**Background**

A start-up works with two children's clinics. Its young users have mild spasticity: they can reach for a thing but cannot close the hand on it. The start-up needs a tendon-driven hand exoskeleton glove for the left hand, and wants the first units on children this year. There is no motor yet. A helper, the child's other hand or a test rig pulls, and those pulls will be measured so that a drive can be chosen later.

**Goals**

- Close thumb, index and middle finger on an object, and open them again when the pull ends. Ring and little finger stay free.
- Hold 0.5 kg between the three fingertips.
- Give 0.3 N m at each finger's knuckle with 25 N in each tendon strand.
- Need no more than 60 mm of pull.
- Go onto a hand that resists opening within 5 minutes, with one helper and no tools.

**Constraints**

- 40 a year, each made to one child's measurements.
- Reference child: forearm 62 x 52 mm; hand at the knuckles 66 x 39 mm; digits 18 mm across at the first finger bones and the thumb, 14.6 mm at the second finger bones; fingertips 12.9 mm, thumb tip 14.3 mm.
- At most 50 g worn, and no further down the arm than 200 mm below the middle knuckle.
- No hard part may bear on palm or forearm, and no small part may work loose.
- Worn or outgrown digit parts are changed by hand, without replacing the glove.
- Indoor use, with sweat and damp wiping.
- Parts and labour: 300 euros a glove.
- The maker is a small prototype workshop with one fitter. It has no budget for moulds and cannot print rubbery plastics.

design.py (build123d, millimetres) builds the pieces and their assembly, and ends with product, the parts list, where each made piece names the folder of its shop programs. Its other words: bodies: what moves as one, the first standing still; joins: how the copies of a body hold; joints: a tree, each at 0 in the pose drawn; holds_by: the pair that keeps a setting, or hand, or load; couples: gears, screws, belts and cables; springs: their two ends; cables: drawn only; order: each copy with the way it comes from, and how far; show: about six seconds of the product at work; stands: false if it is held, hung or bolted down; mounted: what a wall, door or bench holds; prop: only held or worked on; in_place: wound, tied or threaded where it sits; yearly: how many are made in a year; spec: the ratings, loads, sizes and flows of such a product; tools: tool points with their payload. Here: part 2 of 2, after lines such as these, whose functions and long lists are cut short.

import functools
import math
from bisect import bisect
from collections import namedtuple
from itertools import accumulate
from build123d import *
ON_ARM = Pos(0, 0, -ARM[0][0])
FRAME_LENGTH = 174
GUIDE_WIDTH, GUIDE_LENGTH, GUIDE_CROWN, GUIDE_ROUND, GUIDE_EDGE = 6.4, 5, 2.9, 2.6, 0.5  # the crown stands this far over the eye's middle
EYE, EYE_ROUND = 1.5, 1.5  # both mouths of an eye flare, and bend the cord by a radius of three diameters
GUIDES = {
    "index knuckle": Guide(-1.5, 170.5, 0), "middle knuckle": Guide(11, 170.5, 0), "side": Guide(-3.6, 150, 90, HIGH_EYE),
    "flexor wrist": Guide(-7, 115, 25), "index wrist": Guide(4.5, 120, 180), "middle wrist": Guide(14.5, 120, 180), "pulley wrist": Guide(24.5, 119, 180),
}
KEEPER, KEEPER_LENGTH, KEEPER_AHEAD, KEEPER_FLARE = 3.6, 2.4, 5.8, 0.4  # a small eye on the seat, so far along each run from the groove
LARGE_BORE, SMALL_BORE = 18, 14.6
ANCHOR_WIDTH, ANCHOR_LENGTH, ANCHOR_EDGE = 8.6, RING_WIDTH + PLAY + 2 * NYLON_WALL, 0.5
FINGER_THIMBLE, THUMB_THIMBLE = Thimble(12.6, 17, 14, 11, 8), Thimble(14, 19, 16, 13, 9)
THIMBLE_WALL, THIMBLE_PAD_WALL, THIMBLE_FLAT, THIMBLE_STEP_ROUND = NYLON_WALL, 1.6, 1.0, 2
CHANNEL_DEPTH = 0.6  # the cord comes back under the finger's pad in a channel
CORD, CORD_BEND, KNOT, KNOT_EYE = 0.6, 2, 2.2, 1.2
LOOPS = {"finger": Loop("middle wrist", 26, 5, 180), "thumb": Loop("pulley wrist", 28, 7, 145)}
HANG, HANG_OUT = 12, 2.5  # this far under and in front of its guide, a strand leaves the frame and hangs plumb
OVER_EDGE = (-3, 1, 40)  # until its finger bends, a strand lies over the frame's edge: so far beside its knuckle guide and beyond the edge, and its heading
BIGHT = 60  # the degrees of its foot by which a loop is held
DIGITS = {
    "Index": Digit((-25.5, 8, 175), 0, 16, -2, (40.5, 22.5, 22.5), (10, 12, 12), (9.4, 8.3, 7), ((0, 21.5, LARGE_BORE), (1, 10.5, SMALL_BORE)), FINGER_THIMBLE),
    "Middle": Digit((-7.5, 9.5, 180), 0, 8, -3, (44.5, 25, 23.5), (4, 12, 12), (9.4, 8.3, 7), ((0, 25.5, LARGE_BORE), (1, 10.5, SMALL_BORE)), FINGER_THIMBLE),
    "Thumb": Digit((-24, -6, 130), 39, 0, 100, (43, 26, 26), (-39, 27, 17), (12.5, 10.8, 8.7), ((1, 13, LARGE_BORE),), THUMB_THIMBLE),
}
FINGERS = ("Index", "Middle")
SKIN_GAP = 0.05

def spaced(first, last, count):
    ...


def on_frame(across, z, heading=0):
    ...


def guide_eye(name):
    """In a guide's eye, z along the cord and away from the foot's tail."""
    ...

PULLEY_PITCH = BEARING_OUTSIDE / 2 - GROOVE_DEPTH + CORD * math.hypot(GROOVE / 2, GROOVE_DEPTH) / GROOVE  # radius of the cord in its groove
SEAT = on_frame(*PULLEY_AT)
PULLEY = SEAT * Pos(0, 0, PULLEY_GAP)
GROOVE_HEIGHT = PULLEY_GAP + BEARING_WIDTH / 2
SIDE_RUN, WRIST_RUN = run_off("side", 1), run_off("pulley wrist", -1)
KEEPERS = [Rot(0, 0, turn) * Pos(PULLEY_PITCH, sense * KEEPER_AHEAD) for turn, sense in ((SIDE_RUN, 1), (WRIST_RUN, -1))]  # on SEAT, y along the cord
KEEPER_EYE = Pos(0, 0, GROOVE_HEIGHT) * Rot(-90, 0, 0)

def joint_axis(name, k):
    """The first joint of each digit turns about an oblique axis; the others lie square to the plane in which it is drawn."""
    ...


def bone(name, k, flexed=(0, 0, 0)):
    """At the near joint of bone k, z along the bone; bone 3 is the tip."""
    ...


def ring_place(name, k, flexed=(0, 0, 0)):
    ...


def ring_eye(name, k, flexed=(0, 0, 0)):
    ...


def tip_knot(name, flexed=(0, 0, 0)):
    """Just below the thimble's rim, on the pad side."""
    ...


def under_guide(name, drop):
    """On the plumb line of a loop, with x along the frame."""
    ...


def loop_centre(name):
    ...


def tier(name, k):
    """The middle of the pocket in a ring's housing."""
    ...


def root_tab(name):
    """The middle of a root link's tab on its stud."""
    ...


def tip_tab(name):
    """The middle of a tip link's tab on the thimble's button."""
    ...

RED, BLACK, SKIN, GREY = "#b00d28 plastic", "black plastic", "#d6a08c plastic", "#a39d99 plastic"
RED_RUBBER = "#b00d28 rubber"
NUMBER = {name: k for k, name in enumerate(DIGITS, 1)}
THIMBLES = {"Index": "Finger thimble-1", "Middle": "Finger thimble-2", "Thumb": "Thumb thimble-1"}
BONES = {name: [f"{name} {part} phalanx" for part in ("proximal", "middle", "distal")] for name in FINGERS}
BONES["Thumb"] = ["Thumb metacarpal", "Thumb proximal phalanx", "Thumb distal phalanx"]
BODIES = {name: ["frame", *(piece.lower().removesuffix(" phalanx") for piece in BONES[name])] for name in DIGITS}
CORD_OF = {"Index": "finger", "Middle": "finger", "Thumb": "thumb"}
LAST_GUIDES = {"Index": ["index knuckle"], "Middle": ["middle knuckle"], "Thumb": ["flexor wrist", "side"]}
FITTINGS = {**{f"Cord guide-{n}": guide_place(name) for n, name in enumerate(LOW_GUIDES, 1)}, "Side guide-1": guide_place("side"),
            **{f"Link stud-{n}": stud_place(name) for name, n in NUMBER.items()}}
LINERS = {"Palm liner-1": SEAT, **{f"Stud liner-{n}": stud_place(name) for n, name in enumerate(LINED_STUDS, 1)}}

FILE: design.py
# The wearer's joints and their ranges in flexion, counted like each digit's bends. The thumb's base turns 70 degrees about its axis, which swings its bone through about 50.
JOINTS = {name: {"MCP": (-40, 90), "PIP": (0, 130), "DIP": (-30, 90)} for name in FINGERS}
JOINTS["Thumb"] = {"CMC": (-50, 20), "MCP": (0, 55), "IP": (0, 80)}

# How a free digit shares a full pull among its joints, in degrees beyond its rest: about 20 N a strand on the fingers and 7 N on the thumb,
# against the links and the wearer's own joints (2 N mm a degree). A finger's first ring then reaches the frame's edge, which is soft and
# folds back if the wearer bends the knuckle further.
FULL_PULL = {"Index": (49, 56, 53), "Middle": (66, 56, 58), "Thumb": (54, 15, 25)}
STRAIGHTEN = 0.17  # the share of a full pull that a digit draws back when the wearer stretches it

# Half closed, less the links' return and the friction in the eyes (0.15), the rated pull gives each finger 4 N at its tip, and the thumb up to 13 N against both.
RATED_PULL = 25  # N a strand
KNUCKLE_TORQUE = 300  # N mm
FIST_PULL = 22  # N in the most stretched root link, with its knuckle at 90 degrees


def point(place, offset=(0, 0, 0)):
    return [round(v, 3) for v in (ON_ARM * place * Pos(offset)).position]


def way(place, direction=(0, 0, 1)):
    return [round(v, 4) for v in (place * Pos(direction)).position - place.position]


def made(material, finish, *names, **more):
    return {name: {"folder": name.lower().replace(" ", "_"), "material": material, "finish": finish, **more} for name in names}


def ring_copies(name, k):
    """Housing, hoop and anchor of a digit's ring."""
    size = "Large" if DIGITS[name].rings[k][2] == LARGE_BORE else "Small"
    return [f"{size} {piece}-{NUMBER[name]}" for piece in ("housing", "hoop", "anchor")]


def links(name):
    """Each link of a digit: its copy, and at both ends the copy that holds it, that copy's body and the place."""
    rings = [(ring_copies(name, k)[0], BODIES[name][on + 1], tier(name, k)) for k, (on, _, _) in enumerate(DIGITS[name].rings)]
    holds = [(f"Link stud-{NUMBER[name]}", "frame", root_tab(name)), *rings, (THIMBLES[name], BODIES[name][3], tip_tab(name))]
    copies = [f"{name} root link-1", *[f"Centre link-{NUMBER[name]}"] * (name in FINGERS), f"{name} tip link-1"]
    return list(zip(copies, holds, holds[1:]))


def link_over(name, k):
    """The link that spans joint k: the thumb's root link spans two."""
    return links(name)[k if name in FINGERS else k // 2][0]


def digit_bodies(name):
    bodies = {body: [f"{piece}-1"] for body, piece in zip(BODIES[name][1:], BONES[name])}
    for k, (on, _, _) in enumerate(DIGITS[name].rings):
        bodies[BODIES[name][on + 1]] += ring_copies(name, k)
    for k in (0, 1, 2) if name in FINGERS else (0, 2):
        bodies[BODIES[name][k + 1]].append(link_over(name, k))
    bodies[BODIES[name][3]] += [THIMBLES[name], f"Tip knot-{NUMBER[name]}"]
    return bodies


def digit_joints(name):
    return [{"name": f"{name.lower()} {joint}", "type": "hinge", "on": BODIES[name][k], "moves": BODIES[name][k + 1], "at": point(bone(name, k)), "axis": way(Pos(), joint_axis(name, k)),
             "range": [end - DIGITS[name].bends[k] for end in ends], "flexes": link_over(name, k)} for k, (joint, ends) in enumerate(JOINTS[name].items())]


def digit_joins(name):
    """The hoops snap into housing and anchor, and both tabs over their buttons. The links' eyes are shut in on their posts, and need no join."""
    rings, (root, *_, tip) = [ring_copies(name, k) for k in range(len(DIGITS[name].rings))], links(name)
    return [*([hoop, rigid, "snap"] for housing, hoop, anchor in rings for rigid in (housing, anchor)), [root[0], root[1][0], "snap"], [tip[0], tip[2][0], "snap"]]


def module_steps(name):
    """From the thimble toward the knuckle: a housing's post goes through the free eye of the last link, the next link is hooked on the other, and the hoop shuts both in."""
    steps = [{"put": [THIMBLES[name]]}, {"put": [f"{name} tip link-1"], "from": way(bone(name, 3), (0, 1, 0)), "travel": 6}]
    for k, (copy, _, _) in reversed(list(enumerate(links(name)[:-1]))):
        (housing, hoop, anchor), place = ring_copies(name, k), ring_place(name, k)
        steps += [{"put": [piece], "from": way(place, side), "travel": 8} for piece, side in ((housing, (0, 1, 0)), (copy, (0, -1, 0)), (hoop, (0, -1, 0)), (anchor, (0, 0, -1)))]
    return steps


def strand(name, guide_name, flexed):
    """The corners of a taut strand, from its last guide to the thimble."""
    return [spot.position for spot in (guide_eye(guide_name), *(ring_eye(name, k, flexed) for k in range(len(DIGITS[name].rings))), tip_knot(name, flexed))]


def strand_travel(name, guide_name):
    """How much shorter a full pull makes it."""
    slack, pulled = (strand(name, guide_name, flexed) for flexed in ((0, 0, 0), FULL_PULL[name]))
    return sum(sense * (b - a).length for spots, sense in ((slack, 1), (pulled, -1)) for a, b in zip(spots, spots[1:]))


def ring_load(name, k):
    """The rated pull on an anchor's eye with the digit closed: toward the palm, toward the fingertip, and sideways to the guides. The hoop passes it on to the digit."""
    corners = [strand(name, guide_name, FULL_PULL[name])[k:k + 3] for guide_name in LAST_GUIDES[name]]
    force = sum(((before - at).normalized() + (after - at).normalized() for before, at, after in corners), Vector()) * RATED_PULL
    closed = Plane(ring_place(name, k, FULL_PULL[name]))
    return {"on": ring_copies(name, k)[2], "newtons": round(force.length), "way": way(ring_place(name, k), closed.to_local_coords(closed.origin + force.normalized()))}


def pulley_load():
    """The rated pull of both runs, at the height of the groove."""
    force = sum((Vector(0, sense).rotate(Axis.Z, turn) for turn, sense in ((SIDE_RUN, 1), (WRIST_RUN, -1))), Vector()) * RATED_PULL
    return {"on": "Pulley axle-1", "newtons": round(force.length), "way": way(SEAT, force.normalized()), "at": point(SEAT, (0, 0, GROOVE_HEIGHT))}


def stud_load(name):
    """A root link's pull in a clenched fist."""
    return {"on": f"Link stud-{NUMBER[name]}", "newtons": FIST_PULL, "way": way(root_tab(name)), "at": point(root_tab(name))}


# A loop's travel for a full pull is the mean of its two strands'.
PULL = {cord: round(sum(strand_travel(name, guide_name) for name in DIGITS if CORD_OF[name] == cord for guide_name in LAST_GUIDES[name]) / 2) for cord in LOOPS}
PULLEY_TURN = -round(math.degrees(strand_travel("Thumb", "side") / PULLEY_PITCH))


def through(body, place, length, sense=-1, aside=0.0):
    """A cord's way in and out of an eye that lies along z."""
    return [[body, point(place, (aside, 0, sense * end * length / 2)), way(place, (0, 0, sense))] for end in (-1, 1)]


def taut(route):
    """From one eye to the next, a cord runs straight."""
    out = [route[0]]
    for a, b in zip(route, route[1:]):
        span = Vector(b[1]) - Vector(a[1])
        if "loop" not in b[0] and span.length > 8 * CORD_BEND:
            heading = span.normalized()
            out += [[body, list(Vector(at) + heading * step), list(heading)] for (body, at, _), step in ((a, CORD_BEND), (b, -CORD_BEND))]
        out.append(b)
    return out


def down_digit(name, aside=0.0):
    """The tie, from the knot up the thimble's channel, out through its hole and back to the knot; then through the rings' eyes."""
    thimble, body, tip, knot = DIGITS[name].thimble, BODIES[name][3], bone(name, 3), tip_knot(name)
    inside, outside = CORD / 2 - thimble.bore / 2 - CHANNEL_DEPTH, -thimble.bore / 2 - THIMBLE_PAD_WALL - CORD
    bend = (inside - outside) / 2
    tie = [(inside, -thimble.pad, (0, 0, 1)), (inside, -thimble.tie - bend, (0, 0, 1)), (inside - bend, -thimble.tie, (0, -1, 0)), (outside, -thimble.tie - bend, (0, 0, -1)), (outside, -thimble.pad + 1, (0, 0, -1))]
    route = [*([body, point(tip, (aside, y, z)), way(tip, heading)] for y, z, heading in tie), *through(body, knot, KNOT, aside=aside)]
    for k, (on, _, _) in reversed(list(enumerate(DIGITS[name].rings))):
        route += through(BODIES[name][on + 1], ring_eye(name, k), ANCHOR_LENGTH - 2 * EYE_ROUND, aside=aside)
    return route


def down_guide(name):
    return through("frame", guide_eye(name), GUIDE_LENGTH - 2 * EYE_ROUND, 1 if GUIDES[name].turn == 180 else -1)


def into_loop(name, side):
    """How a strand runs into the round foot of its loop, on the thumb's side (-1) or on the other (1), where it hangs plumb."""
    loop = LOOPS[name]
    spots = [loop_centre(name) * Rot(0, angle, 0) * Pos(loop.radius, 0, 0) for angle in (spaced(loop.angle, BIGHT, 3) if side < 0 else [0])]
    return [*[["frame", point(under_guide(name, HANG)), [0, 0, -1]]] * (side > 0), *([f"{name} loop", point(spot), way(spot, (0, 0, -side))] for spot in spots)]


def finger_strand(name, side):
    knuckle, wrist = (f"{name.lower()} {where}" for where in ("knuckle", "wrist"))
    aside, beyond, heading = OVER_EDGE
    edge = on_frame(GUIDES[knuckle].across + aside, FRAME_LENGTH + beyond, 180 + heading)
    over_edge = ["frame", point(edge, (0, 0, CORD / 2 + SKIN_GAP)), way(edge, (0, 1, 0))]
    return [*down_digit(name), over_edge, *down_guide(knuckle), *down_guide(wrist), *into_loop("finger", side)]


def round_pulley():
    """From the side guide through one keeper, over the top of the groove, down its little-finger side, and through the other."""
    spots = [SEAT * Rot(0, 0, turn) * Pos(PULLEY_PITCH + SKIN_GAP, 0, GROOVE_HEIGHT) for turn in spaced(SIDE_RUN, WRIST_RUN, 4)]
    first, last = (through("frame", SEAT * keeper * KEEPER_EYE, KEEPER_LENGTH / 2) for keeper in KEEPERS)
    return [*first, *(["frame", point(spot), way(spot, (0, -1, 0))] for spot in spots), *last]


def thumb_strand(guide_name, aside):
    """From the ring it runs straight to its guide, over the metacarpal, which it swings."""
    route, guide = down_digit("Thumb", aside), down_guide(guide_name)
    heading = (Vector(guide[0][1]) - Vector(route[-1][1])).normalized()
    return [*route, ["thumb metacarpal", list(Vector(route[-1][1]) + heading * 3 * CORD_BEND), list(heading)], *guide]


# Each cord is drawn as its two strands, which meet in the foot of its loop.
STRANDS = [
    finger_strand("Index", -1),
    finger_strand("Middle", 1),
    [*thumb_strand("flexor wrist", CORD / 2), *into_loop("thumb", -1)],
    [*thumb_strand("side", -CORD / 2), *round_pulley(), *down_guide("pulley wrist"), *into_loop("thumb", 1)],
]


def pull(fingers, thumb, seconds):
    return {"move": {"finger pull": fingers * PULL["finger"], "thumb pull": thumb * PULL["thumb"], "pulley": thumb * PULLEY_TURN}, "seconds": seconds}


product = {
    "name": "Tendon-driven hand exoskeleton",
    "yearly": 40,  # each is made to measure for one child
    "pieces": {
        # The rubber is polyurethane. Frame and links lie flat when they are free, and are drawn in the curves that the wearer gives them
        **made("rubber", RED_RUBBER, "Frame", "Large hoop", "Small hoop", "Centre link", *(f"{name} {part} link" for name in DIGITS for part in ("root", "tip"))),
        # Sintered PA12 comes out white, and is then dyed red or black
        **made("PA12", RED, "Cord guide", "Side guide", "Link stud", "Pulley seat"),
        **made("PA12", BLACK, "Large housing", "Small housing", "Large anchor", "Small anchor"),
        **made("PA12", "#b00d28 paint", "Finger thimble", "Thumb thimble"),
        **made("foam", RED_RUBBER, "Palm liner", "Stud liner"),
        **made("aluminium 6061-T4", "#b00d28 anodised aluminium", "Pulley axle", set=True),
        **{f"Hand {kind} pad": {"bought": "hook-and-loop tape 20 x 60", "material": "fabric", "finish": "black fabric", "grams": 0.4} for kind in ("hook", "loop")},
        **{f"Forearm {kind} pad": {"bought": "hook-and-loop tape 20 x 31", "material": "fabric", "finish": "black fabric", "grams": 0.2} for kind in ("hook", "loop")},
        **{f"Pulley {ring} ring": {"bought": "open V-groove ball bearing 623, stainless, 3 x 10 x 4", "material": "stainless steel 420", "finish": "steel"} for ring in ("inner", "outer")},
        "Tip knot": {"bought": "braided polyethylene cord 0.6, knotted", "material": "fabric", "finish": GREY},
        **{f"{name.title()} loop": {"bought": f"braided polyethylene cord 0.6, {name} length", "material": "fabric", "finish": GREY} for name in LOOPS},
        **{piece: {"bought": "wearer's hand", "prop": True, "material": "silicone", "finish": SKIN} for piece in ["Hand", *sum(BONES.values(), [])]},
    },
    # A link is held at both ends and bends and stretches between them; it is listed with the bone just beyond the first joint it spans
    "bodies": {
        "frame": ["Frame-1", "Hand-1"],
        **{body: copies for name in DIGITS for body, copies in digit_bodies(name).items()},
        "pulley": ["Pulley outer ring-1"],
        **{f"{name} loop": [f"{name.title()} loop-1"] for name in LOOPS},
    },
    "joins": [
        *([f"{part} {kind} pad-1", "Frame-1", "glue"] for part in ("Hand", "Forearm") for kind in ("hook", "loop")),
        *([copy, "Frame-1", "glue"] for copy in (*FITTINGS, "Pulley seat-1", *LINERS)),
        *(["Pulley axle-1", copy, "stake"] for copy in ("Pulley inner ring-1", "Pulley seat-1")),
        *(join for name in DIGITS for join in digit_joins(name)),
    ],
    "joints": [
        *(joint for name in DIGITS for joint in digit_joints(name)),
        {"name": "pulley", "type": "hinge", "on": "frame", "moves": "pulley", "at": point(PULLEY), "axis": way(PULLEY)},
        *({"name": f"{name} pull", "type": "cord", "on": "frame", "moves": f"{name} loop", "at": point(under_guide(name, HANG)),
           "axis": [0, 0, -1], "range": [-STRAIGHTEN * PULL[name], PULL[name]], "holds_by": "hand"} for name in LOOPS),
    ],
    # The joints on one cord share its pull and each stops by itself against an object; the fixed ratios are those of free digits
    "couples": [{"follows": f"{name.lower()} {joint}", "drive": f"{CORD_OF[name]} pull", "ratio": angle / PULL[CORD_OF[name]], "cable": True}
                for name in DIGITS for joint, angle in zip(JOINTS[name], FULL_PULL[name])],
    "springs": [{"copy": copy, "from": [start[1], point(start[2])], "to": [end[1], point(end[2])]} for name in DIGITS for copy, start, end in links(name)],
    # There is no supply rail, motor, sensor or board: both cords are pulled at their loops, by hand or by a test rig.
    "cables": [{"d": CORD, "finish": GREY, "through": taut(route)} for route in STRANDS],
    "order": [
        {"put": ["Hand-1"]},
        *({"put": [f"{piece}-1"], "from": way(bone(name, k)), "travel": 30} for name in DIGITS for k, piece in enumerate(BONES[name])),
        {"group": "pulley", "steps": [
            {"put": ["Pulley seat-1"]},
            {"put": ["Pulley inner ring-1", "Pulley outer ring-1"], "from": way(PULLEY), "travel": 8},
            {"put": ["Pulley axle-1"], "from": way(PULLEY, (0, 0, -1)), "travel": 10},
        ]},
        {"group": "wrap", "steps": [
            {"put": ["Frame-1"]},
            *({"put": [copy], "from": way(place, (0, 0, -1)), "travel": 8} for copy, place in FITTINGS.items()),
            {"put": ["@pulley"], "from": way(SEAT, (0, 0, -1)), "travel": 14},
            *({"put": [copy], "from": way(place, (0, 0, -1)), "travel": 8} for copy, place in LINERS.items()),
            *({"put": [f"{part} hook pad-1", f"{part} loop pad-1"], "from": [0, 0, side], "travel": 75} for part, side in (("Hand", 1), ("Forearm", -1))),
        ]},
        {"put": ["@wrap"], "from": way(bone("Thumb", 1)), "travel": 120},  # opened, and over the thumb
        *(step for name in DIGITS for step in ({"group": f"{name} module", "steps": module_steps(name)}, {"put": [f"@{name} module"], "from": way(bone(name, 1)), "travel": 80})),
        {"put": [f"{name.title()} loop-1" for name in LOOPS], "in_place": "threaded"},
        {"put": [f"Tip knot-{n}" for n in NUMBER.values()], "in_place": "tied"},
    ],
    "show": [pull(0.38, 0.15, 1.2), pull(0.67, 0.42, 1), pull(0, 0, 1.3), pull(0.2, 1, 1.3), pull(0, 0, 1.2)],
    "stands": False,
    "mounted": ["Hand-1"],  # it is worn: the wearer's arm carries it, and nothing is bolted down
    "tools": [{"on": THIMBLES["Index"], "at": point(bone("Index", 3), (0, -FINGER_THIMBLE.bore / 2 - THIMBLE_PAD_WALL, -FINGER_THIMBLE.tie)), "payload_kg": 0.5}],
    "spec": {
        "grams": 41,  # as worn, without the wearer's hand
        "work": [{"drive": "finger pull", "by": "hand", "out": f"{name.lower()} MCP", "travel": (1 + STRAIGHTEN) * FULL_PULL[name][0], "newtons": KNUCKLE_TORQUE} for name in FINGERS],
        "loads": [*(ring_load(name, k) for name in DIGITS for k in range(len(DIGITS[name].rings))), pulley_load(), *(stud_load(name) for name in DIGITS)],
    },
}
